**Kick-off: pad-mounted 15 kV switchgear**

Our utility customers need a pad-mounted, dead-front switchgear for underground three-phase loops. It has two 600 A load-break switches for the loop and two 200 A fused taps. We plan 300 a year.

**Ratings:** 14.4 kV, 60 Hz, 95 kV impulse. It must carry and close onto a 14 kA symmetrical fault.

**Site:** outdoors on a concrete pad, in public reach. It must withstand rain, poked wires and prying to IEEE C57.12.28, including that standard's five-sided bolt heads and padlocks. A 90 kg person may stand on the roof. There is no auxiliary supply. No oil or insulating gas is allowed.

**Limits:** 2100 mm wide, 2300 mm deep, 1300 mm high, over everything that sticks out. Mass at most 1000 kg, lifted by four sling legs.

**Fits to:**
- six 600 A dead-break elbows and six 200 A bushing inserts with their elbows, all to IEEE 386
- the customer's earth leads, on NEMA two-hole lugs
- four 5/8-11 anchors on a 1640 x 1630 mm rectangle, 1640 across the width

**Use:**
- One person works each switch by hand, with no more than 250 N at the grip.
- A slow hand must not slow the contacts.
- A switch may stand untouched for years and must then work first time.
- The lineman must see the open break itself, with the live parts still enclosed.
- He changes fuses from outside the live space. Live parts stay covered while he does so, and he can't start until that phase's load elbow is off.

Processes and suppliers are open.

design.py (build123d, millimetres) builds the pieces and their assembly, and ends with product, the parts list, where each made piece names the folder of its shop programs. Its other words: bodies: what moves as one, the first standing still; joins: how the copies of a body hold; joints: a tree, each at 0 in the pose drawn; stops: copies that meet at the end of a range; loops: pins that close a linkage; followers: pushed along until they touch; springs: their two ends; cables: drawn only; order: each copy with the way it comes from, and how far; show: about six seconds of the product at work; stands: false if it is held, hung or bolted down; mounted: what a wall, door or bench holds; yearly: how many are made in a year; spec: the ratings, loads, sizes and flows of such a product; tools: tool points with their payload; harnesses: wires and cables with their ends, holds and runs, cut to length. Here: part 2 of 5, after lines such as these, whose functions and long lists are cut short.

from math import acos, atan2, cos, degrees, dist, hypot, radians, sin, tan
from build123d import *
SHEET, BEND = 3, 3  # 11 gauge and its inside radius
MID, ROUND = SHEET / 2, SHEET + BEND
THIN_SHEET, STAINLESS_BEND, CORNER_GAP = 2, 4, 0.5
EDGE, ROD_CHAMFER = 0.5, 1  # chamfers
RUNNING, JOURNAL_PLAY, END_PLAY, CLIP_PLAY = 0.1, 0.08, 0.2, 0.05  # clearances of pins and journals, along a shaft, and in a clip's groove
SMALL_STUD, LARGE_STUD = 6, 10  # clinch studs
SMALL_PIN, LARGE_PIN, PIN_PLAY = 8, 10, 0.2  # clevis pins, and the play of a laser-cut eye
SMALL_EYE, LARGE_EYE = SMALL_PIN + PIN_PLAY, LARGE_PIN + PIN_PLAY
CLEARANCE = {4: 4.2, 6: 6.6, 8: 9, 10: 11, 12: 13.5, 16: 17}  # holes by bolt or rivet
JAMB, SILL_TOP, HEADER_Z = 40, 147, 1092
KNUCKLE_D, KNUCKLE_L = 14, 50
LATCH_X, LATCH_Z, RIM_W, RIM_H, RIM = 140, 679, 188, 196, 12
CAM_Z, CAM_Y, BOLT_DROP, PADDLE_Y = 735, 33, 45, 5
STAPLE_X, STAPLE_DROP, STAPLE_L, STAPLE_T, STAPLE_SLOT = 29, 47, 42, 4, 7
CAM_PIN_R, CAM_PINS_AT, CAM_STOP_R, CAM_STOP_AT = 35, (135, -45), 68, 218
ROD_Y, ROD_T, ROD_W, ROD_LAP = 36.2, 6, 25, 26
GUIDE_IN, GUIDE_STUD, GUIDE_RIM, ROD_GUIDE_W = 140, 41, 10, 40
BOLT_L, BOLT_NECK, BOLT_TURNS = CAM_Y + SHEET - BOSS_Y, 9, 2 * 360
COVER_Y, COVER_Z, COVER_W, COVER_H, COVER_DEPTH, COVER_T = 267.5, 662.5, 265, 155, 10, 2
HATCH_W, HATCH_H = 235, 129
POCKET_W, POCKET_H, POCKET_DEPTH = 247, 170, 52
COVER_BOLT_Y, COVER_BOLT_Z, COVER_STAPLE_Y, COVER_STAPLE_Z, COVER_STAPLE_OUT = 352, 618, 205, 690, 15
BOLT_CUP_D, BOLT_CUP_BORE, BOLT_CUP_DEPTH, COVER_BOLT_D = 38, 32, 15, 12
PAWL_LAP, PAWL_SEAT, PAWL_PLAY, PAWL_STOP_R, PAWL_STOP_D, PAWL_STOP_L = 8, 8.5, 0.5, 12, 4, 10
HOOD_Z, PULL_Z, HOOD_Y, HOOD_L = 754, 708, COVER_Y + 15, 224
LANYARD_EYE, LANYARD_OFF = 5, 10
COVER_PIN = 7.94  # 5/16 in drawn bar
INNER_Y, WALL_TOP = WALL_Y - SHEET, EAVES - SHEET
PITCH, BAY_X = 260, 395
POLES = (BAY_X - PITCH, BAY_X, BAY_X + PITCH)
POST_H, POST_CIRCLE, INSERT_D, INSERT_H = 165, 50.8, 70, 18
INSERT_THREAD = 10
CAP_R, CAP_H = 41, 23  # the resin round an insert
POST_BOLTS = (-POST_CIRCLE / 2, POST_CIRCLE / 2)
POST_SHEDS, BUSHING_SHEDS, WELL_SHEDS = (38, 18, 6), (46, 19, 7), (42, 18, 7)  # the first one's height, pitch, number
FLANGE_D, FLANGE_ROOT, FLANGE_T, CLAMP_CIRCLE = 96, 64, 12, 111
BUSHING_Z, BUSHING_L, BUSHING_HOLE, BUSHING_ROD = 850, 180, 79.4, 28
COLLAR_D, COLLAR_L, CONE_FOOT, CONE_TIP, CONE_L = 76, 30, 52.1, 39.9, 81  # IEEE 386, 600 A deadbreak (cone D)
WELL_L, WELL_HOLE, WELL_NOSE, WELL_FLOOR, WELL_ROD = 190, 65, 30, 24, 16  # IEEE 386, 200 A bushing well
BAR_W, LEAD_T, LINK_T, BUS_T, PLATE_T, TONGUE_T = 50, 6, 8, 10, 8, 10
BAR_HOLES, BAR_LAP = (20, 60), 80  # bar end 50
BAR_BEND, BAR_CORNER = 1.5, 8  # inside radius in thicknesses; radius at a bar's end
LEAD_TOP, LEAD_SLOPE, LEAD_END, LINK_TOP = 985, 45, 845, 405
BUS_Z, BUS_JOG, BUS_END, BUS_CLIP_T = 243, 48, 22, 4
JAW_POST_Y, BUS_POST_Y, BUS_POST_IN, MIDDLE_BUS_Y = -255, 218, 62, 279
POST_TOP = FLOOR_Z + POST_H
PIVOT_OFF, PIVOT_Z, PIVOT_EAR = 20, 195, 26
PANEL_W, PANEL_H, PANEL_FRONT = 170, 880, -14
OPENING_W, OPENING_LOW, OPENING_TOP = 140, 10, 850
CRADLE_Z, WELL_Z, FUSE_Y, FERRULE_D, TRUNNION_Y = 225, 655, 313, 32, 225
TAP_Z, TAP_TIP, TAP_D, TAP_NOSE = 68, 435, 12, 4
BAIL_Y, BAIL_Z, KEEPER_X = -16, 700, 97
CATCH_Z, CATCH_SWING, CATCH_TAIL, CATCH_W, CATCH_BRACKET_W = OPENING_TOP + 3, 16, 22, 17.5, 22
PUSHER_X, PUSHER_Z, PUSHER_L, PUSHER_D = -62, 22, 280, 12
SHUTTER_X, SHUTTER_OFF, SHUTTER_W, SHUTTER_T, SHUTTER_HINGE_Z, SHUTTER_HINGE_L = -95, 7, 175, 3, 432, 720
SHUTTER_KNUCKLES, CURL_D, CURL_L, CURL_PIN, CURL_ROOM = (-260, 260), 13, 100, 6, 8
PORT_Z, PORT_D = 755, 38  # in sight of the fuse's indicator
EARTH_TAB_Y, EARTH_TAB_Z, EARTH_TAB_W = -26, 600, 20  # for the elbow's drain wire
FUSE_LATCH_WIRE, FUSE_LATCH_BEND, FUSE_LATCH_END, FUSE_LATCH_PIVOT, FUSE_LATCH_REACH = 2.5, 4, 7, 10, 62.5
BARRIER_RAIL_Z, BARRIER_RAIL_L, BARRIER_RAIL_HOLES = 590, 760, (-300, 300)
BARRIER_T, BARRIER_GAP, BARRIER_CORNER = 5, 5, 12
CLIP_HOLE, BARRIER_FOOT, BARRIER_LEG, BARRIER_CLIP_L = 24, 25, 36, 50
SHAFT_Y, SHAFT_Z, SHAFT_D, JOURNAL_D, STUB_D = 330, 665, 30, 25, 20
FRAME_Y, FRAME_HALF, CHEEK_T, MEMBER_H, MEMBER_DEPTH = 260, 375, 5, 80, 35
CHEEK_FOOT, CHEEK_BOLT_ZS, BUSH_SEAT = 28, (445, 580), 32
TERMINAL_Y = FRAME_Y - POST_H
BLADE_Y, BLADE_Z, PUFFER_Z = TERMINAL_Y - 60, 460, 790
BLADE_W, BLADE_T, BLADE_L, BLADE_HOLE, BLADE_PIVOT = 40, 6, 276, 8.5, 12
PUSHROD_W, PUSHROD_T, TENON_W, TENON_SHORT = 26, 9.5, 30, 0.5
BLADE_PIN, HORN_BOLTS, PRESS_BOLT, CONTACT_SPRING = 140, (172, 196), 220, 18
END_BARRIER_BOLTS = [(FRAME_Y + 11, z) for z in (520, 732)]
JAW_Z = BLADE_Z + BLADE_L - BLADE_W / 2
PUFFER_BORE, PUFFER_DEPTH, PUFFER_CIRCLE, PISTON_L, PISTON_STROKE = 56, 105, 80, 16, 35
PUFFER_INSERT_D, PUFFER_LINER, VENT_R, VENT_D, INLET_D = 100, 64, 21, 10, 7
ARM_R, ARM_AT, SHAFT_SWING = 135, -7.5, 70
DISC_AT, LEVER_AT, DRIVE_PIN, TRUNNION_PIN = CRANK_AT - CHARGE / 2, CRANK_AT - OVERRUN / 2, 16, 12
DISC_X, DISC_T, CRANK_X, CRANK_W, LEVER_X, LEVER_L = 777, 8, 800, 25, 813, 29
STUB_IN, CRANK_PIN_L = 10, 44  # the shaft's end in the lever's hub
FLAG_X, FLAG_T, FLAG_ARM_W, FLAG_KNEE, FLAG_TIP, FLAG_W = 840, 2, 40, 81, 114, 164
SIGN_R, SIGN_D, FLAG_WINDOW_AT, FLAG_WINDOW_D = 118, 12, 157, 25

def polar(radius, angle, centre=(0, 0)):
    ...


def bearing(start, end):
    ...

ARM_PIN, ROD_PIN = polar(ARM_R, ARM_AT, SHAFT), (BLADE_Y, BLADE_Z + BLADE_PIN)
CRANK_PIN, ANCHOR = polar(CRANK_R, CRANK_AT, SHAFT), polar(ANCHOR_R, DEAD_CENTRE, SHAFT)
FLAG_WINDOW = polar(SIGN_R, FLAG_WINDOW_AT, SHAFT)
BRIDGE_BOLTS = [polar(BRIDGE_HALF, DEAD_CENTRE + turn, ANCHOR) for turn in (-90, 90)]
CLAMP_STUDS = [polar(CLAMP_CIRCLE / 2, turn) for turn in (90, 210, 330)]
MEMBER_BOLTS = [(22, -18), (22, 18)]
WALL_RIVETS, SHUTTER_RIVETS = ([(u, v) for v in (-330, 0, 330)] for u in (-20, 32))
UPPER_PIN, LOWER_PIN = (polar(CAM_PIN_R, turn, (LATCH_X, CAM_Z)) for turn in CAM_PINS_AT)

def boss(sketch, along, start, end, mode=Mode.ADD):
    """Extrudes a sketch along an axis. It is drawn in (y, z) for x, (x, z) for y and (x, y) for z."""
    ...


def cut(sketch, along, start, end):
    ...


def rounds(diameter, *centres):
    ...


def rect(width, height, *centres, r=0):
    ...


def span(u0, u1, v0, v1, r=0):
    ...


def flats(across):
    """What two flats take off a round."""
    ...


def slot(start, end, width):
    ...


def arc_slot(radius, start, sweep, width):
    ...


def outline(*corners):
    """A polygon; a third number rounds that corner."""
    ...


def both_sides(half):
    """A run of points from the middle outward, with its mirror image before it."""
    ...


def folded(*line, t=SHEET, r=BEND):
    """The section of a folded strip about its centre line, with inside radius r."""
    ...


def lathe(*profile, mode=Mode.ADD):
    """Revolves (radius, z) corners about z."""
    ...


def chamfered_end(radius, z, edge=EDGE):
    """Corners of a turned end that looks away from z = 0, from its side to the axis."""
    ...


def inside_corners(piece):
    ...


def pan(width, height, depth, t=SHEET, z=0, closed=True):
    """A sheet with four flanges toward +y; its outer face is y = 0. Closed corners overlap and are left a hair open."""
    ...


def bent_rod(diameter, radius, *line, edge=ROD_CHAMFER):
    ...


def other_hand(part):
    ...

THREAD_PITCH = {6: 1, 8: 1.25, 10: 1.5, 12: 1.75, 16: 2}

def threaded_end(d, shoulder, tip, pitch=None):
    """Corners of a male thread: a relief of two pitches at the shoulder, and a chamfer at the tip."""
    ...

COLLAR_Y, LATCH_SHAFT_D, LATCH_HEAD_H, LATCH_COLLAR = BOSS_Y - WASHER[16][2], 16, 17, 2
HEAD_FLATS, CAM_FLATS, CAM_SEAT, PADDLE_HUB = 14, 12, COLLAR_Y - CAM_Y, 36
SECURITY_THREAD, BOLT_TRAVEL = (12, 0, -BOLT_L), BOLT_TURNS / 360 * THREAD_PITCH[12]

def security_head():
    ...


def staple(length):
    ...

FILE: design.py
def make_door_staple():
    return staple(STAPLE_L)


def make_cover_staple():
    with BuildPart() as piece:
        add(staple(POCKET_DEPTH + COVER_DEPTH + COVER_STAPLE_OUT))
        cut(rounds(LANYARD_EYE, (0, LANYARD_OFF)), "x", -STAPLE_T, STAPLE_T)
    return piece.part


def make_latch_stop():
    head, head_t, bevel = 9, 4, 2
    length = 8
    with BuildPart() as piece:
        lathe(*chamfered_end(head, head_t, bevel)[::-1], (head, 0), (SMALL_PIN / 2, 0), *chamfered_end(SMALL_PIN / 2, -length))
    return piece.part


def make_latch_cam():
    disc, lobe_r, lobe_w, tongue_l, tongue_w, corner = 116, 60, 44, LATCH_X + 15, 34, 8
    with BuildPart() as piece:
        boss(rounds(disc), "y", 0, SHEET)
        boss(arc_slot(lobe_r, CAM_STOP_AT - 90, 90, lobe_w), "y", 0, SHEET)
        boss(span(-tongue_l, 0, -tongue_w / 2, tongue_w / 2, r=corner), "y", 0, SHEET)
        cut(arc_slot(CAM_STOP_R, CAM_STOP_AT - 90, 90, SMALL_EYE), "y", 0, SHEET)
        cut(rounds(LATCH_SHAFT_D + RUNNING) - flats(CAM_FLATS + RUNNING), "y", 0, SHEET)
        cut(rounds(SECURITY_THREAD[0] + 2 * PIN_PLAY, (0, -BOLT_DROP)) + arc_slot(BOLT_DROP, 180, 90, BOLT_NECK + 2 * PIN_PLAY), "y", 0, SHEET)
        cut(rounds(SMALL_EYE, *[polar(CAM_PIN_R, turn) for turn in CAM_PINS_AT]), "y", 0, SHEET)
    return piece.part


def latch_rod(length):
    """Its nose leans back to ride over the frame's lip, and the crest behind it draws the door tight."""
    tail, joggle, ramp_l, crest_l, nose_l, lead_in, bend, corner = 14, 5, 35, 26, 30, 12, 9, 8
    y, knee = ROD_T / 2, length - nose_l
    nose = polar(nose_l, 90 - lead_in, (y - joggle, knee))
    with BuildPart() as piece:
        boss(folded((y, -tail), (y, knee - crest_l - ramp_l), (y - joggle, knee - crest_l), (y - joggle, knee), nose, t=ROD_T, r=bend), "x", -ROD_W / 2, ROD_W / 2)
        fillet(piece.edges().filter_by(lambda edge: abs(edge.length - ROD_T) < 0.001), corner)
        cut(rounds(SMALL_EYE), "y", 0, ROD_T)
    return piece.part


def make_upper_latch_rod():
    return latch_rod(HEADER_Z + ROD_LAP - UPPER_PIN[1])


def make_lower_latch_rod():
    return latch_rod(LOWER_PIN[1] - SILL_TOP + ROD_LAP)


def make_guide_pad():
    corner = 3
    with BuildPart() as piece:
        boss(rect(2 * (GUIDE_STUD + GUIDE_RIM + corner), ROD_GUIDE_W, r=corner), "y", -SHEET, 0)
        cut(rounds(SMALL_STUD, (-GUIDE_STUD, 0), (GUIDE_STUD, 0)), "y", -SHEET, 0)
    return piece.part


def make_rod_guide():
    crown, knee, play = ROD_W / 2 + 3.5, GUIDE_STUD - 14, 0.3
    half = [(crown, ROD_Y + ROD_T + play + MID - 2 * SHEET), (knee, MID), (GUIDE_STUD + GUIDE_RIM, MID)]
    with BuildPart() as piece:
        boss(folded(*both_sides(half), r=STAINLESS_BEND), "z", -ROD_GUIDE_W / 2, ROD_GUIDE_W / 2)
        cut(rounds(CLEARANCE[6], (-GUIDE_STUD, 0), (GUIDE_STUD, 0)), "y", 0, SHEET)
    return piece.part


# ---------------------------------------------------------------- handle pocket

PAWL_FLATS, COVER_BOLT_THREAD = 10.2, (10, END_PLAY - PAWL_SEAT - SHEET, -PAWL_SEAT - SHEET - 15)


def make_right_handle_pocket():
    with BuildPart() as piece:
        pan(POCKET_W, POCKET_H, POCKET_DEPTH)
        cut(rounds(BUSH_SEAT, (COVER_Y - SHAFT_Y, 0)), "y", 0, SHEET)
        cut(rounds(FLAG_WINDOW_D, (COVER_Y - FLAG_WINDOW[0], FLAG_WINDOW[1] - SHAFT_Z)), "y", 0, SHEET)
    return piece.part


def make_left_handle_pocket():
    return other_hand(make_right_handle_pocket())


def make_right_cover():
    slot_l = 27 + PAWL_LAP
    with BuildPart() as piece:
        pan(COVER_W, COVER_H, COVER_DEPTH, t=COVER_T)
        cut(rounds(BOLT_CUP_BORE, (COVER_BOLT_Y - COVER_Y, COVER_BOLT_Z - COVER_Z)), "y", 0, COVER_T)
        cut(rect(STAPLE_SLOT, slot_l, (COVER_STAPLE_Y - COVER_Y, COVER_STAPLE_Z - COVER_Z - PAWL_LAP / 2), r=1), "y", 0, COVER_T)
    return piece.part


def make_left_cover():
    return other_hand(make_right_cover())


def make_bolt_cup():
    """Sinks the five-sided head flush with the cover's face, out of reach of pliers; z = 0 is its floor."""
    r, bore, hole, back, rim = BOLT_CUP_D / 2, BOLT_CUP_BORE / 2, COVER_BOLT_D / 2, PAWL_PLAY - PAWL_SEAT, BOLT_CUP_DEPTH - COVER_T
    with BuildPart() as piece:
        lathe((hole, back), (r, back), (r, rim), (bore, rim), (bore, 0), (hole, 0))
        cut(rounds(PAWL_STOP_D, (PAWL_STOP_R, 0)), "z", back, 0)
    return piece.part


def make_cover_pin():
    """Spun over at both ends once the cover hangs, so that a locked cover can't be lifted until its pawl clears the hatch."""
    head_d, head_h = 11, 1
    low, top = -KNUCKLE_L, KNUCKLE_L + END_PLAY
    with BuildPart() as piece:
        boss(rounds(COVER_PIN), "z", low, top)
        boss(rounds(head_d), "z", low - head_h, low)
        boss(rounds(head_d), "z", top, top + head_h)
        ends = piece.edges().filter_by(GeomType.CIRCLE).sort_by(Axis.Z)
        fillet([ends[0], ends[-1]], EDGE)
    return piece.part


def make_cover_bolt():
    """A quarter turn of it swings the pawl from behind the side panel."""
    r = (COVER_BOLT_D - RUNNING) / 2
    with BuildPart() as piece:
        lathe((0, 0), (r, 0), (r, COVER_BOLT_THREAD[1]), *threaded_end(*COVER_BOLT_THREAD), (0, COVER_BOLT_THREAD[2]))
        security_head()
        cut(flats(PAWL_FLATS), "z", -PAWL_SEAT - SHEET, -PAWL_SEAT)
    return piece.part


def make_cover_pawl():
    hub, width = 35, 20
    toe = COVER_Z - HATCH_H / 2 - PAWL_LAP + MID - COVER_BOLT_Z
    with BuildPart() as piece:
        boss(rounds(hub), "z", -SHEET, 0)
        boss(folded((0, -MID), (toe, -MID), (toe, BOLT_CUP_DEPTH + PAWL_SEAT - COVER_DEPTH - SHEET), r=STAINLESS_BEND), "y", -width / 2, width / 2)
        cut(rounds(COVER_BOLT_D) - flats(PAWL_FLATS + RUNNING), "z", -SHEET, 0)
        cut(arc_slot(PAWL_STOP_R, -90, 90, PAWL_STOP_D + RUNNING), "z", -SHEET, 0)
    return piece.part


def make_drip_strip():
    """Sheds rain above the cover; a second one shields the padlock and is the cover's finger pull."""
    leg, reach, fall = 13, 14.7, 4
    with BuildPart() as piece:
        boss(folded((COVER_T / 2, leg), (COVER_T / 2, 0), (reach, -fall), t=COVER_T, r=COVER_T), "y", -HOOD_L / 2, HOOD_L / 2)
    return piece.part


# ---------------------------------------------------------------- insulators and bushings

ROD_TIP, ROD_STUD, ROD_THREAD, ROD_DRILLED = -COLLAR_L - CONE_L, 16, 29, 37
WELL_SPIGOT, WELL_STUD = 14, (9.525, WELL_FLOOR, WELL_FLOOR - 20, 25.4 / 16)  # 3/8-16 stud


def sheds(core, rim, first, pitch, count):
    """Corners of a row of drafted, rounded sheds."""
    root, tip, root_r, tip_r = 5, 2.5, 3, 2  # half thicknesses and radii
    return [corner for z in range(first, first + pitch * count, pitch) for corner in ((core, z - root, root_r), (rim, z - tip, tip_r), (rim, z + tip, tip_r), (core, z + root, root_r))]


def insert_rim(radius, face, way):
    """The grooved rim that keys an insert into the resin, from its face inward."""
    key, land = 1.5, INSERT_H / 3
    return [(radius - deep, face + way * z) for deep, z in ((0, 0), (0, land), (key, land + key), (key, 2 * land - key), (0, 2 * land), (0, INSERT_H - key), (key, INSERT_H))]


def end_cap(core, face, way, radius=CAP_R, insert=INSERT_D):
    """Corners of the resin round an insert, from the core to the insert's back."""
    slope, blend = 3, 2
    return [(core, face + way * (CAP_H + slope), blend), (radius, face + way * CAP_H, blend), (radius, face), *insert_rim(insert / 2, face, way)]


def make_post_insulator():
    core, rim = 28, 50
    with BuildPart() as piece:
        lathe((0, INSERT_H), *end_cap(core, 0, 1)[::-1], *sheds(core, rim, *POST_SHEDS), *end_cap(core, POST_H, -1), (0, POST_H - INSERT_H))
    return piece.part


def make_post_insert():
    with BuildPart() as piece:
        lathe((0, 0), *insert_rim(INSERT_D / 2, 0, -1), (0, -INSERT_H))
        with PolarLocations(POST_CIRCLE / 2, 4):
            Hole(INSERT_THREAD / 2)
    return piece.part


def make_puffer_insulator():
    """The switch's upper insulator; its bore is the puffer's cylinder."""
    core, rim, cap, mouth = 37, 59, 56, 1
    bore, liner, floor = PUFFER_BORE / 2, PUFFER_LINER / 2, POST_H - PUFFER_DEPTH
    with BuildPart() as piece:
        lathe((0, INSERT_H), *end_cap(core, 0, 1)[::-1], *sheds(core, rim, *POST_SHEDS), *end_cap(core, POST_H, -1, cap, PUFFER_INSERT_D),
              (liner, POST_H - INSERT_H), (liner, POST_H), (bore, POST_H, mouth), (bore, floor), (0, floor))
    return piece.part


def make_puffer_insert():
    with BuildPart() as piece:
        lathe((PUFFER_LINER / 2, 0), *insert_rim(PUFFER_INSERT_D / 2, 0, -1), (PUFFER_LINER / 2, -INSERT_H))
        with PolarLocations(PUFFER_CIRCLE / 2, 2, start_angle=90):
            Hole(INSERT_THREAD / 2)
    return piece.part


def rod_skin():
    """The bushing rod's outside, with a groove near each end that keys it into the resin."""
    from_end, key, mouth, floor = 50, 1.5, 8, 4
    return [(BUSHING_ROD / 2 - deep, z + rise) for z in (ROD_TIP + from_end, BUSHING_L - from_end) for deep, rise in ((0, -mouth), (key, -floor), (key, floor), (0, mouth))]


def clamped_flange():
    return [(FLANGE_D / 2, 0), (FLANGE_D / 2, FLANGE_T), (FLANGE_ROOT / 2, FLANGE_T)]


def make_bushing():
    """z = 0 bears on the live side of the wall."""
    core, rim, neck, bare, spigot = 23, 42, 28, 4, BUSHING_HOLE / 2 - 0.3
    r, collar = BUSHING_ROD / 2, COLLAR_D / 2
    with BuildPart() as piece:
        lathe((r, ROD_TIP), (CONE_TIP / 2, ROD_TIP, 1), (CONE_FOOT / 2, -COLLAR_L), (collar, -COLLAR_L, 1), (collar, -2 * SHEET), (spigot, -SHEET), (spigot, 0), *clamped_flange(), (core, neck),
              *sheds(core, rim, *BUSHING_SHEDS), (core, BUSHING_L - 2 * bare), (r, BUSHING_L - bare), *rod_skin()[::-1])
    return piece.part


def make_bushing_rod():
    r, tapped, drilled = BUSHING_ROD / 2, ROD_STUD / 2, (ROD_STUD - THREAD_PITCH[ROD_STUD]) / 2
    socket = (0, ROD_DRILLED), (drilled, ROD_DRILLED), (drilled, ROD_THREAD), (tapped, ROD_THREAD), (tapped, 0)
    with BuildPart() as piece:
        lathe(*[(u, ROD_TIP + v) for u, v in socket], (r, ROD_TIP), *rod_skin(), (r, BUSHING_L), *[(u, BUSHING_L - v) for u, v in socket[::-1]])
    return piece.part


def make_bushing_well():
    """z = 0 bears on the live side of the fuse panel."""
    floor, mouth, nose = 14, 20, 31.75  # radii of the IEEE 386 well
    core, rim, neck, r = 24, 42, 30, WELL_ROD / 2
    with BuildPart() as piece:
        lathe((r, WELL_FLOOR), (floor, WELL_FLOOR), (mouth, -WELL_NOSE), (nose, -WELL_NOSE, 2), (nose, 0), *clamped_flange(), (core, neck),
              *sheds(core, rim, *WELL_SHEDS), *end_cap(core, WELL_L, -1), (r, WELL_L - INSERT_H))
    return piece.part


def make_well_rod():
    r, spigot, shoulder = WELL_ROD / 2, (WELL_SPIGOT - RUNNING) / 2, WELL_L - INSERT_H
    with BuildPart() as piece:
        lathe(*chamfered_end(spigot, WELL_L - TENON_SHORT)[::-1], (spigot, shoulder), (r, shoulder), (r, WELL_FLOOR), *threaded_end(*WELL_STUD), (0, WELL_STUD[2]))
    return piece.part


def make_well_terminal():
    with BuildPart() as piece:
        add(make_post_insert())
        Hole(WELL_SPIGOT / 2)
    return piece.part


def make_bushing_clamp():
    ear, bore = 22, 86  # it passes over the sheds
    with BuildPart() as piece:
        boss(rounds(CLAMP_CIRCLE), "z", 0, SHEET)
        boss(rounds(ear, *CLAMP_STUDS), "z", 0, SHEET)
        cut(rounds(bore), "z", 0, SHEET)
        cut(rounds(CLEARANCE[10], *CLAMP_STUDS), "z", 0, SHEET)
    return piece.part


# ---------------------------------------------------------------- bus and barriers

LINK_BACK = TERMINAL_Y - PLATE_T  # where links and leads lap the switch's terminals
LEAD_BACK = INNER_Y - BUSHING_L


def make_lead():
    """From the bushing over the switch frame to the jaw, sloping clear of the roof's seam; its origin is the bushing's terminal."""
    y, top, end = LINK_BACK - LEAD_BACK - LEAD_T / 2, LEAD_TOP - BUSHING_Z, LEAD_END - BUSHING_Z
    with BuildPart() as piece:
        boss(folded((-LEAD_T / 2, -BAR_W / 2), (-LEAD_T / 2, top), (y + LEAD_SLOPE, top), (y, top - LEAD_SLOPE), (y, end), t=LEAD_T, r=BAR_BEND * LEAD_T), "x", -BAR_W / 2, BAR_W / 2)
        fillet(piece.edges().filter_by(Axis.Y).group_by(Axis.Z)[0], BAR_W / 2 - 1)
        cut(rounds(CLEARANCE[ROD_STUD]), "y", -LEAD_T, 0)
        cut(rounds(CLEARANCE[12], *[(0, end + v) for v in BAR_HOLES]), "y", y - LEAD_T, y + LEAD_T)
    return piece.part


def make_link():
    """From the switch's hinge to the fuse jaw; its origin is the top of the jaw's post."""
    y, top, toe = LINK_BACK - JAW_POST_Y - LINK_T / 2, LINK_TOP - POST_TOP, 42
    with BuildPart() as piece:
        boss(folded((-toe, LINK_T / 2), (y, LINK_T / 2), (y, top), t=LINK_T, r=BAR_BEND * LINK_T), "x", -BAR_W / 2, BAR_W / 2)
        cut(rounds(CLEARANCE[10], *[(0, v) for v in POST_BOLTS]), "z", 0, LINK_T)
        cut(rounds(CLEARANCE[12], (0, BUS_Z - POST_TOP), *[(0, top - v) for v in BAR_HOLES]), "y", y - LINK_T, y + LINK_T)
    return piece.part


def bus_bar(pole, run_y):
    """Joins the two poles of one phase, round the back of the phases between them."""
    foot, leg, run = BUS_T / 2, pole - BUS_JOG, run_y - LINK_BACK
    boss(folded(*both_sides([(leg, run), (leg, foot), (pole + BUS_END, foot)]), t=BUS_T, r=BAR_BEND * BUS_T), "z", -BAR_W / 2, BAR_W / 2)
    cut(rounds(CLEARANCE[12], (-pole, 0), (pole, 0)), "y", 0, BUS_T)
    cut(rounds(CLEARANCE[10], (BUS_POST_Y - LINK_BACK, 0)), "x", -pole, pole)


def make_outer_bus():
    with BuildPart() as piece:
        bus_bar(POLES[2], INNER_Y - POST_H - BUS_T / 2)
        cut(rounds(CLEARANCE[10], *[(side * (POLES[0] + PITCH / 2) + u, 0) for side in (-1, 1) for u in POST_BOLTS]), "y", 0, INNER_Y)
    return piece.part


def make_middle_bus():
    with BuildPart() as piece:
        bus_bar(POLES[1], MIDDLE_BUS_Y)
    return piece.part


def make_inner_bus():
    with BuildPart() as piece:
        boss(rect(2 * (POLES[0] + BUS_END), BAR_W, r=BAR_CORNER), "y", 0, BUS_T)
        cut(rounds(CLEARANCE[12], (-POLES[0], 0), (POLES[0], 0)), "y", 0, BUS_T)
    return piece.part


def make_bus_clip():
    width, heel, rim, bend = 80, 15, 18, 5
    x = BUS_POST_IN - BUS_JOG + (BUS_T + BUS_CLIP_T) / 2
    with BuildPart() as piece:
        boss(folded((-heel, BUS_CLIP_T / 2), (x, BUS_CLIP_T / 2), (x, BUS_Z - POST_TOP + rim), t=BUS_CLIP_T, r=bend), "y", -width / 2, width / 2)
        cut(rounds(CLEARANCE[10], *[(0, v) for v in POST_BOLTS]), "z", 0, BUS_CLIP_T)
        cut(rounds(CLEARANCE[10], (0, BUS_Z - POST_TOP)), "x", 0, BUS_JOG)
    return piece.part


def make_fuse_barrier():
    reach, low, top = 430, 185, 1045
    with BuildPart() as piece:
        boss(span(BARRIER_GAP, reach, low, top, r=BARRIER_CORNER), "x", -BARRIER_T / 2, BARRIER_T / 2)
        cut(rounds(CLEARANCE[8], *[(CLIP_HOLE, BARRIER_RAIL_Z + z) for z in BARRIER_RAIL_HOLES]), "x", -BARRIER_T, BARRIER_T)
    return piece.part


def barrier_board():
    """y runs forward from the switch frame."""
    reach, low, top = 460, 320, 1010
    boss(span(BARRIER_GAP, reach, low, top, r=BARRIER_CORNER), "x", -BARRIER_T / 2, BARRIER_T / 2)


def make_switch_barrier():
    with BuildPart() as piece:
        barrier_board()
        cut(rounds(CLEARANCE[8], (CLIP_HOLE, BLADE_Z), (CLIP_HOLE, PUFFER_Z)), "x", -BARRIER_T, BARRIER_T)
    return piece.part


def make_end_barrier():
    tab_l, tab_w, corner, blend = 48, 32, 6, 5
    holes = [(FRAME_Y - y, z) for y, z in END_BARRIER_BOLTS]
    with BuildPart() as piece:
        barrier_board()
        boss(rect(tab_l, tab_w, *holes, r=corner), "x", -BARRIER_T / 2, BARRIER_T / 2)
        fillet(inside_corners(piece), blend)
        cut(rounds(CLEARANCE[8], *holes), "x", -BARRIER_T, BARRIER_T)
    return piece.part


def barrier_angle(length, holes):
    x = BARRIER_T / 2 + MID
    with BuildPart() as piece:
        boss(folded((x + BARRIER_FOOT, MID), (x, MID), (x, BARRIER_LEG)), "z", -length / 2, length / 2)
        cut(rounds(CLEARANCE[8], *[(CLIP_HOLE, z) for z in holes]), "x", 0, 2 * x)
    return piece.part


def make_barrier_clip():
    return barrier_angle(BARRIER_CLIP_L, [0])


def make_barrier_rail():
    """Carries a fuse barrier, and stiffens the strip of wall between two openings."""
    return barrier_angle(BARRIER_RAIL_L, BARRIER_RAIL_HOLES)


# ---------------------------------------------------------------- fuse panel

WEB_Y = PIVOT_OFF - SHEET  # door-side face of the panel
EAR_X = PANEL_W / 2 + 1  # inside of the pivot bracket and of the bail
HOOK_LOW, HOOK_TOP = -13, OPENING_TOP - CATCH_Z
CATCH_SLOT = CATCH_Z + (HOOK_LOW - PIVOT_OFF * sin(radians(CATCH_SWING))) / cos(radians(CATCH_SWING))
CATCH_SPRING = WEB_Y - 1
CLIP_T, CLIP_W, CLIP_SPAN, CLIP_BEND, CLIP_FOOT = 2, 24, 34, 4, (22, 78)
CLIP_KNEE, CLIP_GRIP, CLIP_H, CLIP_FLARE, CLIP_SET = 26, (48, 70), 78, 5, 3
FUSE_TONGUE_H, FUSE_TONGUE_L, FUSE_TONGUE_LEAD = 30, 62, 6
FUSE_HOOK_Y, FUSE_HOOK_H, FUSE_HOOK_LEAN, FUSE_HOOK_L = -32, 9, 3, 20
FUSE_LATCH_X, FUSE_LATCH_RISE = (CLIP_SPAN + CLIP_T) / 2 + FUSE_LATCH_BEND, (FUSE_TONGUE_H + FUSE_LATCH_WIRE) / 2
FUSE_LATCH_HEEL = (FUSE_LATCH_BEND, FUSE_LATCH_RISE - FUSE_LATCH_BEND)
FUSE_LATCH_SWING = round(degrees(acos((FUSE_LATCH_BEND + FUSE_LATCH_WIRE / 2 - FUSE_LATCH_PIVOT) / hypot(*FUSE_LATCH_HEEL))) - bearing((0, 0), FUSE_LATCH_HEEL), 1)
CRADLE_Y, CRADLE_GAP, CRADLE_SET = PIVOT_OFF + POST_H, 50, 1
TAP_BEND, PALM_L, PALM_W, PALM_T, PALM_BLEND = 30, 78, 1.96 * TAP_D, 0.4 * TAP_D, 1.2 * TAP_D
TAP_Y = CRADLE_Y + CLIP_T + PALM_T / 2
FITTING_D, FITTING_H, SET_BOSS, SOCKET_D, SOCKET_FLOOR, EXHAUST_D = 46, 40, FERRULE_D / 2 + 10, FERRULE_D + RUNNING, -15, 24
PULL_RING, RING_D, RING_BORE, RING_T, RING_ARM = (58, 40), 60, 32, 10, (-14, 12)
CROSSHEAD, FUSE_PIN, FUSE_PIN_L, SOCKET_CORE, SET_SCREW, SET_BOSS_D = 22, 10, 8, 31, 8, 18
SILENCER_THREAD, SILENCER_SOCKET = (36, -FITTING_H / 2, -FITTING_H / 2 - 14, 1.5), 16
PUSHER_THREAD = (8, 0, -13)


def make_fuse_panel():
    x, bail_ear, rod_hole, latch_slot_w, latch_slot_top = PANEL_W / 2 - MID, 24, 8.5, 8, OPENING_TOP + 12
    with BuildPart() as piece:
        boss(folded(*both_sides([(x, PIVOT_OFF - MID), (x, PANEL_FRONT)])), "z", 0, PANEL_H)
        for side in (-1, 1):
            boss(rounds(PIVOT_EAR), "x", side * (x - MID), side * (x + MID))
            boss(slot((BAIL_Y, BAIL_Z), (0, BAIL_Z), bail_ear), "x", side * (x - MID), side * (x + MID))
        cut(rounds(SMALL_EYE, (0, 0), (BAIL_Y, BAIL_Z)), "x", -PANEL_W, PANEL_W)
        boss(slot((EARTH_TAB_Y, EARTH_TAB_Z), (0, EARTH_TAB_Z), EARTH_TAB_W), "x", x - MID, x + MID)
        cut(rounds(CLEARANCE[6], (EARTH_TAB_Y, EARTH_TAB_Z)), "x", 0, PANEL_W)
        cut(rounds(WELL_HOLE, (0, WELL_Z)), "y", WEB_Y, PIVOT_OFF)
        cut(rounds(PORT_D, (0, PORT_Z)), "y", WEB_Y, PIVOT_OFF)
        cut(rounds(LARGE_STUD, *[(u, WELL_Z - v) for u, v in CLAMP_STUDS]), "y", WEB_Y, PIVOT_OFF)
        cut(rounds(rod_hole, (PUSHER_X, PUSHER_Z)), "y", WEB_Y, PIVOT_OFF)
        cut(rounds(CLEARANCE[10], *[(0, CRADLE_Z + v) for v in POST_BOLTS]), "y", WEB_Y, PIVOT_OFF)
        cut(span(-latch_slot_w / 2, latch_slot_w / 2, CATCH_SLOT, latch_slot_top), "y", WEB_Y, PIVOT_OFF)
    return piece.part


def make_pivot_bracket():
    x, low, top, ear_root = EAR_X + MID, -45, -5, -20
    with BuildPart() as piece:
        boss(folded(*both_sides([(x, PIVOT_OFF - MID), (x, -PIVOT_EAR / 2)])), "z", low, top)
        for side in (-1, 1):
            boss(slot((0, ear_root), (0, 0), PIVOT_EAR), "x", side * (x - MID), side * (x + MID))
        cut(rounds(SMALL_EYE), "x", -PANEL_W, PANEL_W)
    return piece.part


def make_interlock_bail():
    """Hangs behind the elbow's cable leg; its fingers lie behind the keepers until it is raised square."""
    half, bar_y, bar_z, bar_leg, finger_d, finger_tip, top = 12, -62, -175, -35, 60, 5, 24
    front_knee, rear_knee, front_foot, rear_foot = (-half, -125, 10), (half, -130, 20), (-40, bar_z + half), (-25, bar_z - half)
    x, keeper, eye = EAR_X + MID, -BAIL_Y, SMALL_EYE / 2
    with BuildSketch() as arm:
        add(rounds(finger_d) & outline((0, 0), (0, -finger_d), (finger_d, -finger_d), (finger_d, top), (finger_tip, top), (finger_tip, 0)))
        add(outline(front_knee, front_foot, (front_foot[0], bar_z - half), rear_foot, rear_knee, (half, 0), (0, 0), (0, keeper), (-eye, keeper), (-eye, top, 2), (-half, top, 4)))
        Circle(keeper - eye)
        add(arc_slot(keeper, 0, 90, SMALL_EYE), mode=Mode.SUBTRACT)
        Circle(eye, mode=Mode.SUBTRACT)
    with BuildPart() as piece:
        boss(folded(*both_sides([(x, bar_y), (x, bar_leg)]), r=STAINLESS_BEND), "z", bar_z - half, bar_z + half)
        for side in (-1, 1):
            boss(arm.sketch, "x", side * (x - MID), side * (x + MID))
    return piece.part


def make_bail_keeper():
    inward, outward, foot_h, foot_y, corner, blend = 6, 22, 44, PIVOT_OFF - 4, 4, 1.5
    web_t, root_h, nose_h, nose_y, pin_end = 8, 28, 12, -5, EAR_X - KEEPER_X - 0.5
    with BuildPart() as piece:
        boss(span(-inward, outward, -foot_h / 2, foot_h / 2, r=corner), "y", foot_y, PIVOT_OFF)
        boss(outline((nose_y, -nose_h / 2, corner), (foot_y, -root_h / 2), (foot_y, root_h / 2), (nose_y, nose_h / 2, corner)), "x", -web_t / 2, web_t / 2)
        fillet(inside_corners(piece), blend)
        boss(rounds(SMALL_PIN), "x", pin_end, 0)
    return piece.part


def make_release_latch():
    """A pull on the eye drops the hook from behind the wall; the hook is in line with the pivot, so a pull on the panel does not."""
    half, back, nose, barb, barb_h, barb_l, lead_in = 3, -8, 42, PIVOT_OFF + SHEET + 0.5, 5, 3, 4
    eye, eye_d, eye_bore, stem, cheek, hub, spigot_d, spigot_l = (-42, -32), 44, 28, 14, 20, 17, 5, 4
    seat, top = WEB_Y - CATCH_SPRING, CATCH_TAIL + 7
    with BuildPart() as piece:
        boss(outline((back, 0), (back / 2, HOOK_LOW, 4), (nose, HOOK_LOW), (nose, HOOK_TOP - lead_in), (barb + barb_l, HOOK_TOP + barb_h), (barb, HOOK_TOP + barb_h), (barb, HOOK_TOP),
                     (seat, HOOK_TOP), (seat, top, 1), (back, top, 3)), "x", -half, half)
        boss(slot((0, 0), eye, stem), "x", -half, half)
        boss(rounds(eye_d, eye), "x", -half, half)
        boss(rounds(cheek), "x", -half, half)
        boss(rounds(hub), "x", -CATCH_W / 2, CATCH_W / 2)
        fillet(ShapeList(inside_corners(piece)).filter_by(GeomType.CIRCLE), 1)
        boss(rounds(spigot_d, (0, CATCH_TAIL)), "y", 0, spigot_l)
        cut(rounds(eye_bore, eye), "x", -half, half)
        cut(rounds(LARGE_PIN), "x", -CATCH_W, CATCH_W)
    return piece.part


def make_latch_bracket():
    ear, low, top, ear_root = 21, -50, -22, -34
    x, web = (CATCH_BRACKET_W - THIN_SHEET) / 2, WEB_Y - THIN_SHEET / 2
    with BuildPart() as piece:
        boss(folded(*both_sides([(x, web), (x, -ear / 2)]), t=THIN_SHEET, r=THIN_SHEET), "z", low, top)
        for side in (-1, 1):
            boss(slot((0, ear_root), (0, 0), ear), "x", side * x - THIN_SHEET / 2, side * x + THIN_SHEET / 2)
        cut(rounds(LARGE_EYE), "x", -CATCH_W, CATCH_W)
    return piece.part


def make_contact_clip():
    """Grips the fuse's tongue on the well, and the tap rod on the bus. Drawn as it sits; each leg is bent CLIP_SET degrees further, and presses with about 90 N."""
    leg, jaw = CLIP_SPAN / 2, (TAP_D + CLIP_T) / 2
    half = [(leg, CLIP_T / 2), (leg, CLIP_KNEE), *[(jaw, z) for z in CLIP_GRIP], (jaw + CLIP_FLARE, CLIP_H)]
    with BuildPart() as piece:
        boss(folded(*both_sides(half), t=CLIP_T, r=CLIP_BEND), "y", -CLIP_W / 2, CLIP_W / 2)
        boss(rect(*CLIP_FOOT, r=5), "z", 0, CLIP_T)
        cut(rounds(CLEARANCE[10], *[(0, v) for v in POST_BOLTS]), "z", 0, CLIP_T)
        cut(rounds(FUSE_LATCH_WIRE + PIN_PLAY, (0, FUSE_LATCH_PIVOT)), "x", -CLIP_SPAN, CLIP_SPAN)
    return piece.part


def make_fuse_latch():
    """A stirrup sprung into the clip. It drops behind the fuse's hook as the panel is raised, and falls back on its heels when the panel is lowered."""
    x = FUSE_LATCH_X
    half = [(x, FUSE_LATCH_REACH, FUSE_LATCH_RISE), (x, 0, FUSE_LATCH_RISE), (x, 0, 0), (x - FUSE_LATCH_BEND - FUSE_LATCH_END, 0, 0)]
    return bent_rod(FUSE_LATCH_WIRE, FUSE_LATCH_BEND, *both_sides(half), edge=EDGE)

def make_fuse_cradle():
    """Its cheeks are bent CRADLE_SET degrees further than they sit, and each presses on the fuse's crosshead with about 100 N."""
    width, horn, corner = 34, 17, 5
    x, notch = (CRADLE_GAP + CLIP_T) / 2, TRUNNION_Y - CRADLE_Y
    with BuildPart() as piece:
        boss(folded(*both_sides([(x, CLIP_T / 2), (x, notch + horn)]), t=CLIP_T, r=CLIP_BEND), "z", -width / 2, width / 2)
        cut(slot((notch, 0), (notch + 2 * horn, 0), FUSE_PIN + PIN_PLAY), "x", -CRADLE_GAP, CRADLE_GAP)
        fillet(piece.edges().filter_by(Axis.X).group_by(Axis.Y)[-1], corner)
        boss(rect(width, PALM_L, r=corner), "y", 0, CLIP_T)
        cut(rounds(CLEARANCE[10], *[(0, v) for v in POST_BOLTS]), "y", 0, CLIP_T)
    return piece.part


def make_tap_rod():
    """The isolating contact: it leaves the bus clip as soon as the panel tilts. Its flattened palm is bolted down on the cradle."""
    low, neck = TAP_Z - CRADLE_Z, -PALM_L / 2 - PALM_BLEND
    palm = slot(((PALM_T - PALM_W) / 2, 0), ((PALM_W - PALM_T) / 2, 0), PALM_T)
    with BuildPart() as piece:
        add(bent_rod(TAP_D, TAP_BEND, (0, 0, neck), (0, 0, low), (0, TAP_TIP - TAP_Y, low), edge=0))
        fillet(piece.faces().sort_by(Axis.Y)[-1].edge(), TAP_NOSE)
        loft([Pos(Z=neck) * rounds(TAP_D), Pos(Z=-PALM_L / 2) * palm])
        boss(palm, "z", -PALM_L / 2, PALM_L / 2)
        cut(rounds(CLEARANCE[10], *[(0, v) for v in POST_BOLTS]), "y", -PALM_T, PALM_T)
    return piece.part


def fitting_body():
    boss(rounds(FITTING_D), "z", -FITTING_H / 2, FITTING_H / 2)
    boss(rounds(SET_BOSS_D), "x", 0, SET_BOSS)


def fitting_socket(floor):
    """The ferrule's seat and its set screw."""
    cut(rounds(SOCKET_D), "z", floor, FITTING_H / 2)
    cut(rounds(SET_SCREW), "x", 0, SET_BOSS)


def lower_fitting_casting():
    web_t, web_root, web_end, lead_in, thread_stock, blend = 16, 8, 26, 1.5, 1.5, 0.8
    y, x = TRUNNION_Y - FUSE_Y, CRADLE_GAP / 2
    with BuildPart() as piece:
        fitting_body()
        boss(outline(*both_sides([(web_end / 2, y), (web_root / 2, 0)])), "z", -web_t / 2, web_t / 2)
        boss(rect(CROSSHEAD, CROSSHEAD, (y, 0), r=2), "x", -x, x)
        chamfer([edge for edge in piece.edges() if edge.center().Y < y / 2 and abs(edge.center().X) > x - EDGE], lead_in)
        boss(rounds(SILENCER_THREAD[0] + thread_stock), "z", SILENCER_THREAD[2], 0)
        cut(rounds(SOCKET_CORE), "z", SOCKET_FLOOR + 1, FITTING_H / 2)
        fillet(inside_corners(piece), blend)
        for side in (-1, 1):
            with Locations(Pos(side * x, y) * Rot(Y=90)):
                Torus(FUSE_PIN / 2 + blend, blend, mode=Mode.SUBTRACT)  # the pin's root radius is sunk below the contact face
            boss(rounds(FUSE_PIN, (y, 0)), "x", side * x, side * (x + FUSE_PIN_L))
        Hole(EXHAUST_D / 2)
    return piece.part


def upper_fitting_casting():
    """The contact tongue with the latch's hook on one side, a pull ring on the other."""
    x, top, (y, z) = TAP_D / 2, FUSE_TONGUE_H / 2, PULL_RING
    with BuildPart() as piece:
        fitting_body()
        boss(outline(*both_sides([(x / 2, -FUSE_TONGUE_L), (x, FUSE_TONGUE_LEAD - FUSE_TONGUE_L), (x, 0)])), "z", -top, top)
        boss(Pos(FUSE_HOOK_Y, top) * outline((0, 0), (-FUSE_HOOK_LEAN, FUSE_HOOK_H, 1), (-FUSE_HOOK_L / 2, FUSE_HOOK_H, 3), (-FUSE_HOOK_L, 0)), "x", -x, x)
        boss(outline((0, RING_ARM[0]), (y - 3, RING_ARM[0], 20), (y + 22, z - 8), (y - 10, z), (y - 10, RING_ARM[1]), (0, RING_ARM[1])), "x", -RING_T / 2, RING_T / 2)
        fillet(inside_corners(piece), 1.5)
        boss(rounds(RING_D, PULL_RING), "x", -RING_T / 2, RING_T / 2)
        cut(rounds(RING_BORE, PULL_RING), "x", -RING_T / 2, RING_T / 2)
        Hole(SOCKET_CORE / 2)
    return piece.part


def make_lower_fuse_fitting():
    with BuildPart() as piece:
        add(lower_fitting_casting())
        lathe(*threaded_end(*SILENCER_THREAD), (FITTING_D / 2, SILENCER_THREAD[2]), (FITTING_D / 2, -FITTING_H / 2), mode=Mode.SUBTRACT)
        fitting_socket(SOCKET_FLOOR)
    return piece.part


def make_upper_fuse_fitting():
    with BuildPart() as piece:
        add(upper_fitting_casting())
        fitting_socket(-FITTING_H / 2)
    return piece.part


def make_fuse_unit():
    ferrule, tube, lower_l, upper_l, top = FERRULE_D / 2, 15, 45, 70, WELL_Z - CRADLE_Z + 30
    with BuildPart() as piece:
        lathe((0, SOCKET_FLOOR), (ferrule, SOCKET_FLOOR), (ferrule, lower_l), (tube, lower_l), (tube, top - upper_l), (ferrule, top - upper_l), (ferrule, top, 3), (0, top))
    return piece.part


def make_silencer():
    """The fuse's gas cools in its chamber and leaves through the pierced floor."""
    r, length, wall, outlet, recess, vent, vent_r, socket = 35, 110, 4, 28, 5, 8, 18, SILENCER_THREAD[0] / 2
    floor = recess - length
    with BuildPart() as piece:
        lathe((0, floor + wall), (r - wall, floor + wall), (r - wall, -SILENCER_SOCKET), (socket, -SILENCER_SOCKET), (socket, 0), (r, 0, 6), (r, -length, 3), (outlet, -length), (outlet, floor), (0, floor))
        cut(rounds(vent, *[polar(vent_r, turn) for turn in range(0, 360, 45)]), "z", floor, floor + wall)
    return piece.part


def make_shutter_rod():
    r = PUSHER_D / 2
    with BuildPart() as piece:
        lathe((0, PUSHER_L), (r, PUSHER_L, r - 0.5), (r, 0), *threaded_end(*PUSHER_THREAD), (0, PUSHER_THREAD[2]))
    return piece.part


def make_shutter():
    """Drawn shut, about its hinge line."""
    lap_below, lap_above, relief_w, relief_l = 6, 10, 16, SHUTTER_HINGE_L + 4
    with BuildPart() as piece:
        boss(span(0, SHUTTER_W, OPENING_LOW - lap_below, OPENING_TOP + lap_above), "y", -SHUTTER_OFF, SHUTTER_T - SHUTTER_OFF)
        cut(rect(relief_w, relief_l, (0, SHUTTER_HINGE_Z), r=3), "y", -SHUTTER_OFF, 0)
        cut(rounds(CLEARANCE[4], *[(u, SHUTTER_HINGE_Z + v) for u, v in SHUTTER_RIVETS]), "y", -SHUTTER_OFF, 0)
    return piece.part


def make_spring_hinge_base():
    width = 28
    with BuildPart() as piece:
        boss(rect(width, SHUTTER_HINGE_L, (-width / 2, 0)), "y", -SHUTTER_OFF, THIN_SHEET - SHUTTER_OFF)
        Cylinder(CURL_D / 2, SHUTTER_HINGE_L)
        cut(rect(2 * CURL_ROOM, CURL_L, *[(0, z) for z in SHUTTER_KNUCKLES]), "y", -CURL_ROOM, CURL_ROOM)
        Cylinder((CURL_PIN - RUNNING) / 2, SHUTTER_HINGE_L)
        cut(rounds(CLEARANCE[4], *WALL_RIVETS), "y", -SHUTTER_OFF, 0)
    return piece.part


def make_spring_hinge_leaf():
    y, width, curl = SHUTTER_T - SHUTTER_OFF, 32, CURL_L - PIN_PLAY
    with BuildPart() as piece:
        boss(rect(width, SHUTTER_HINGE_L, (CURL_ROOM + width / 2, 0)) + rect(CURL_ROOM, curl, *[(CURL_ROOM / 2, z) for z in SHUTTER_KNUCKLES]), "y", y, y + THIN_SHEET)
        with Locations(*[(0, 0, z) for z in SHUTTER_KNUCKLES]):
            Cylinder(CURL_D / 2, curl)
        Hole(CURL_PIN / 2)
        cut(rounds(CLEARANCE[4], *SHUTTER_RIVETS), "y", y, y + THIN_SHEET)
    return piece.part


# ---------------------------------------------------------------- switch frame and poles

BUSH_FLANGE, DISC_FLATS = 3, 21
SHAFT_SHOULDER = FRAME_HALF - BUSH_FLANGE - END_PLAY
JAW_LEAD, JAW_LEAD_ANGLE = 2.5, 30
PROBE_R = PUFFER_Z - BLADE_Z
HORN_FACE, HORN_BACK, HORN_SCREW = -26, -46, 8
TUBE_D, TUBE_BORE, TUBE_GUIDE = 15.875, 9.8, 16  # 5/8 x 0.120 in tube
BAND_GROOVE, BAND_SEAT, BAND_W, BAND_T = 17.5, 5, 4.8, 0.2
NOZZLE_FOOT, TULIP_FOOT, TUBE_END, TULIP_TIP = 10, 13, 21, 46
TULIP_SOCKET, TULIP_BORE, TULIP_THROAT, THROAT_L, SLIT_W, SLIT_L = 11, 9.3, 5.5, 3, 1.2, 21
NOZZLE_BORE, NOZZLE_THROAT, SLEEVE_BORE = 14, 7.5, 16.5
NOZZLE_NARROWS, NOZZLE_OUTLET, NOZZLE_TIP = (TULIP_TIP + z for z in (2.5, 3.5, 12))
NOZZLE_CONE = 118  # a drill's point
NOZZLE_CHAMBER = NOZZLE_NARROWS - (NOZZLE_BORE - NOZZLE_THROAT) / 2 / tan(radians(NOZZLE_CONE / 2))
PROBE_HEX, PROBE_HEX_L, PROBE_WAIST = 8, 16, 12
PROBE_THREAD, NOZZLE_THREAD = (6, 0, -12), (15, NOZZLE_FOOT, TUBE_END, 1)
PROBE_NECK = TERMINAL_Y - BLADE_Y - HORN_FACE - TULIP_TIP + THROAT_L
PISTON_THREAD = (14, PISTON_L - PUFFER_DEPTH, 1 - PUFFER_DEPTH, 1)


def make_right_cheek():
    """A side plate of the switch, about the shaft; x = 0 is its inner face, and its foot bolts to the wall."""
    front, back, top, crest_y, knee_y, knee_r, corner, flange = FRAME_Y - 3, INNER_Y - 20, 835, 300, 530, 30, 6, 45
    foot, low, high = INNER_Y - SHAFT_Y - CHEEK_T / 2, BLADE_Z - MEMBER_H / 2, CHEEK_BOLT_ZS[1] + 30
    shoulder, shift = (390, 720), Pos(-SHAFT_Y, -SHAFT_Z)
    with BuildPart() as piece:
        boss(shift * outline((front, low, corner), (back, low), (back, high), (knee_y, high, knee_r), (*shoulder, knee_r), (crest_y, top, corner), (front, top, corner)), "x", 0, CHEEK_T)
        boss(folded((CHEEK_T / 2, foot - flange), (CHEEK_T / 2, foot), (-flange, foot), t=CHEEK_T, r=CHEEK_T), "z", low - SHAFT_Z, high - SHAFT_Z)
        cut(rounds(BUSH_SEAT), "x", 0, CHEEK_T)
        cut(shift * rounds(CLEARANCE[8], *BRIDGE_BOLTS, *END_BARRIER_BOLTS, *[(FRAME_Y + u, z + v) for z in (BLADE_Z, PUFFER_Z) for u, v in MEMBER_BOLTS]), "x", 0, CHEEK_T)
        cut(shift * rounds(TRUNNION_PIN + PIN_PLAY, ANCHOR), "x", 0, CHEEK_T)
        cut(rounds(CLEARANCE[10], *[(-CHEEK_FOOT, z - SHAFT_Z) for z in CHEEK_BOLT_ZS]), "y", foot - CHEEK_T, foot + CHEEK_T)
    return piece.part


def make_left_cheek():
    return other_hand(make_right_cheek())


def make_cross_member():
    with BuildPart() as piece:
        pan(2 * FRAME_HALF, MEMBER_H, MEMBER_DEPTH, closed=False)
        cut(rounds(CLEARANCE[10], *[(k * PITCH + u, 0) for k in (-1, 0, 1) for u in POST_BOLTS]), "y", 0, SHEET)
        cut(rounds(CLEARANCE[8], *MEMBER_BOLTS), "x", -FRAME_HALF, FRAME_HALF)
    return piece.part


def make_shaft_bush():
    flange, length, interference, lead_in, bore_edge = 20, 6, 0.06, 0.8, 0.3
    bore, tight = JOURNAL_D / 2, (BUSH_SEAT + interference) / 2
    with BuildPart() as piece:
        lathe((bore, BUSH_FLANGE), (flange - EDGE, BUSH_FLANGE), (flange, BUSH_FLANGE - EDGE), (flange, 0), (tight, 0), (tight, lead_in - length), (tight - lead_in / 2, -length),
              (bore + bore_edge, -length), (bore, bore_edge - length))
    return piece.part


def make_switch_shaft():
    """z runs toward the drive from the middle pole."""
    shoulder, disc, end, idle_l = SHAFT_SHOULDER, DISC_X - BAY_X, LEVER_X + STUB_IN - BAY_X, 12
    step = disc + DISC_T + FLAG_T
    r, journal, stub = SHAFT_D / 2, (JOURNAL_D - JOURNAL_PLAY) / 2, (STUB_D - JOURNAL_PLAY) / 2
    with BuildPart() as piece:
        lathe(*chamfered_end(journal, -shoulder - idle_l, ROD_CHAMFER)[::-1], (journal, -shoulder), (r, -shoulder), (r, shoulder), (journal, shoulder),
              (journal, step), (stub, step), *chamfered_end(stub, end, ROD_CHAMFER))
        for turn in (0, 90):
            cut(Rot(Z=turn) * flats(DISC_FLATS), "z", disc, step)
    return piece.part


def make_shaft_arm():
    hub, root = 48, 46
    with BuildPart() as piece:
        boss(outline((0, -root / 2), (ARM_R, -PUSHROD_W / 2), (ARM_R, PUSHROD_W / 2), (0, root / 2)), "z", 0, BLADE_T)
        boss(rounds(hub), "z", 0, BLADE_T)
        boss(rounds(PUSHROD_W, (ARM_R, 0)), "z", 0, BLADE_T)
        cut(rounds(SHAFT_D + PIN_PLAY), "z", 0, BLADE_T)
        cut(rounds(LARGE_EYE, (ARM_R, 0)), "z", 0, BLADE_T)
    return piece.part


def make_pushrod():
    """A hollow in its upper edge clears the shaft while the buffer gives."""
    hollow, hollow_r = 9, 50
    ends, (shaft, _) = ((0, 0), (dist(ARM_PIN, ROD_PIN), 0)), polar(ARM_R, bearing(ROD_PIN, ARM_PIN) - ARM_AT)
    with BuildPart() as piece:
        boss(slot(*ends, PUSHROD_W), "z", -PUSHROD_T / 2, PUSHROD_T / 2)
        cut(rounds(2 * hollow_r, (shaft, hollow - hollow_r - PUSHROD_W / 2)), "z", -PUSHROD_T, PUSHROD_T)
        cut(rounds(LARGE_PIN, *ends), "z", -PUSHROD_T, PUSHROD_T)
    return piece.part


def terminal_plate(width, body, lap_end, tongue_z):
    """A pad on an insulator's face with a lap for the bar and a mortise for the tongue."""
    corner = 12
    boss(span(-width / 2, width / 2, *body, r=corner), "y", -PLATE_T, 0)
    boss(span(-BAR_W / 2, BAR_W / 2, 0, lap_end, r=BAR_CORNER), "y", -PLATE_T, 0)
    cut(rect(TONGUE_T + PIN_PLAY, TENON_W + PIN_PLAY, (0, tongue_z)), "y", -PLATE_T, 0)


def make_jaw_plate():
    width, body, lap = 70, (-98, 48), LEAD_END - PUFFER_Z
    with BuildPart() as piece:
        terminal_plate(width, body, lap + BAR_LAP, JAW_Z - PUFFER_Z)
        cut(rounds(TUBE_GUIDE), "y", -PLATE_T, 0)
        cut(rounds(BAND_GROOVE), "y", (-PLATE_T - BAND_SEAT) / 2, (BAND_SEAT - PLATE_T) / 2)
        cut(rounds(CLEARANCE[10], (0, -PUFFER_CIRCLE / 2), (0, PUFFER_CIRCLE / 2)), "y", -PLATE_T, 0)
        cut(rounds(CLEARANCE[12], *[(0, lap + v) for v in BAR_HOLES]), "y", -PLATE_T, 0)
        cut(rounds(VENT_D, *[polar(VENT_R, turn) for turn in range(45, 360, 90)]), "y", -PLATE_T, 0)  # vents of the spring room
    return piece.part


def make_hinge_plate():
    width, body, lap = 78, (-36, 30), LINK_TOP - BLADE_Z
    with BuildPart() as piece:
        terminal_plate(width, body, lap - BAR_LAP, 0)
        cut(rounds(CLEARANCE[10], *[(u, 0) for u in POST_BOLTS]), "y", -PLATE_T, 0)
        cut(rounds(CLEARANCE[12], *[(0, lap - v) for v in BAR_HOLES]), "y", -PLATE_T, 0)
    return piece.part


def tongue(nose, radius):
    """About the blade's centre line, from its nose to a tenon toward +y."""
    root, half, tenon = LINK_BACK - BLADE_Y, BLADE_W / 2, TENON_W / 2
    end = root + PLATE_T - TENON_SHORT
    boss(outline((nose, -half, radius), (root, -half), (root, -tenon), (end, -tenon), (end, tenon), (root, tenon), (root, half), (nose, half, radius)), "x", -TONGUE_T / 2, TONGUE_T / 2)


def jaw_tongue_blank():
    with BuildPart() as piece:
        tongue(nose=0, radius=4)
    return piece.part


def make_jaw_tongue():
    """Reaches only halfway between the blades, so they leave it while the tulip still holds the probe. Both tongues get a film of contact grease."""
    half = TONGUE_T / 2
    with BuildPart() as piece:
        add(jaw_tongue_blank())
        for side in (-1, 1):  # lead-in
            cut(outline((side * (half - JAW_LEAD), 0), (side * half, 0), (side * half, JAW_LEAD / tan(radians(JAW_LEAD_ANGLE)))), "z", -BLADE_W, BLADE_W)
    return piece.part


def make_hinge_tongue():
    with BuildPart() as piece:
        tongue(nose=-BLADE_W / 2, radius=18)
        cut(rounds(BLADE_PIVOT + PIN_PLAY), "x", -TONGUE_T, TONGUE_T)
    return piece.part


def make_blade():
    corner = 12
    with BuildPart() as piece:
        boss(span(-BLADE_W / 2, BLADE_W / 2, -BLADE_W / 2, BLADE_L, r=corner), "x", -BLADE_T / 2, BLADE_T / 2)
        cut(rounds(BLADE_PIVOT + PIN_PLAY), "x", -BLADE_T, BLADE_T)
        cut(rounds(LARGE_EYE, (0, BLADE_PIN)), "x", -BLADE_T, BLADE_T)
        cut(rounds(BLADE_HOLE, *[(0, z) for z in (*HORN_BOLTS, PRESS_BOLT)]), "x", -BLADE_T, BLADE_T)
    return piece.part
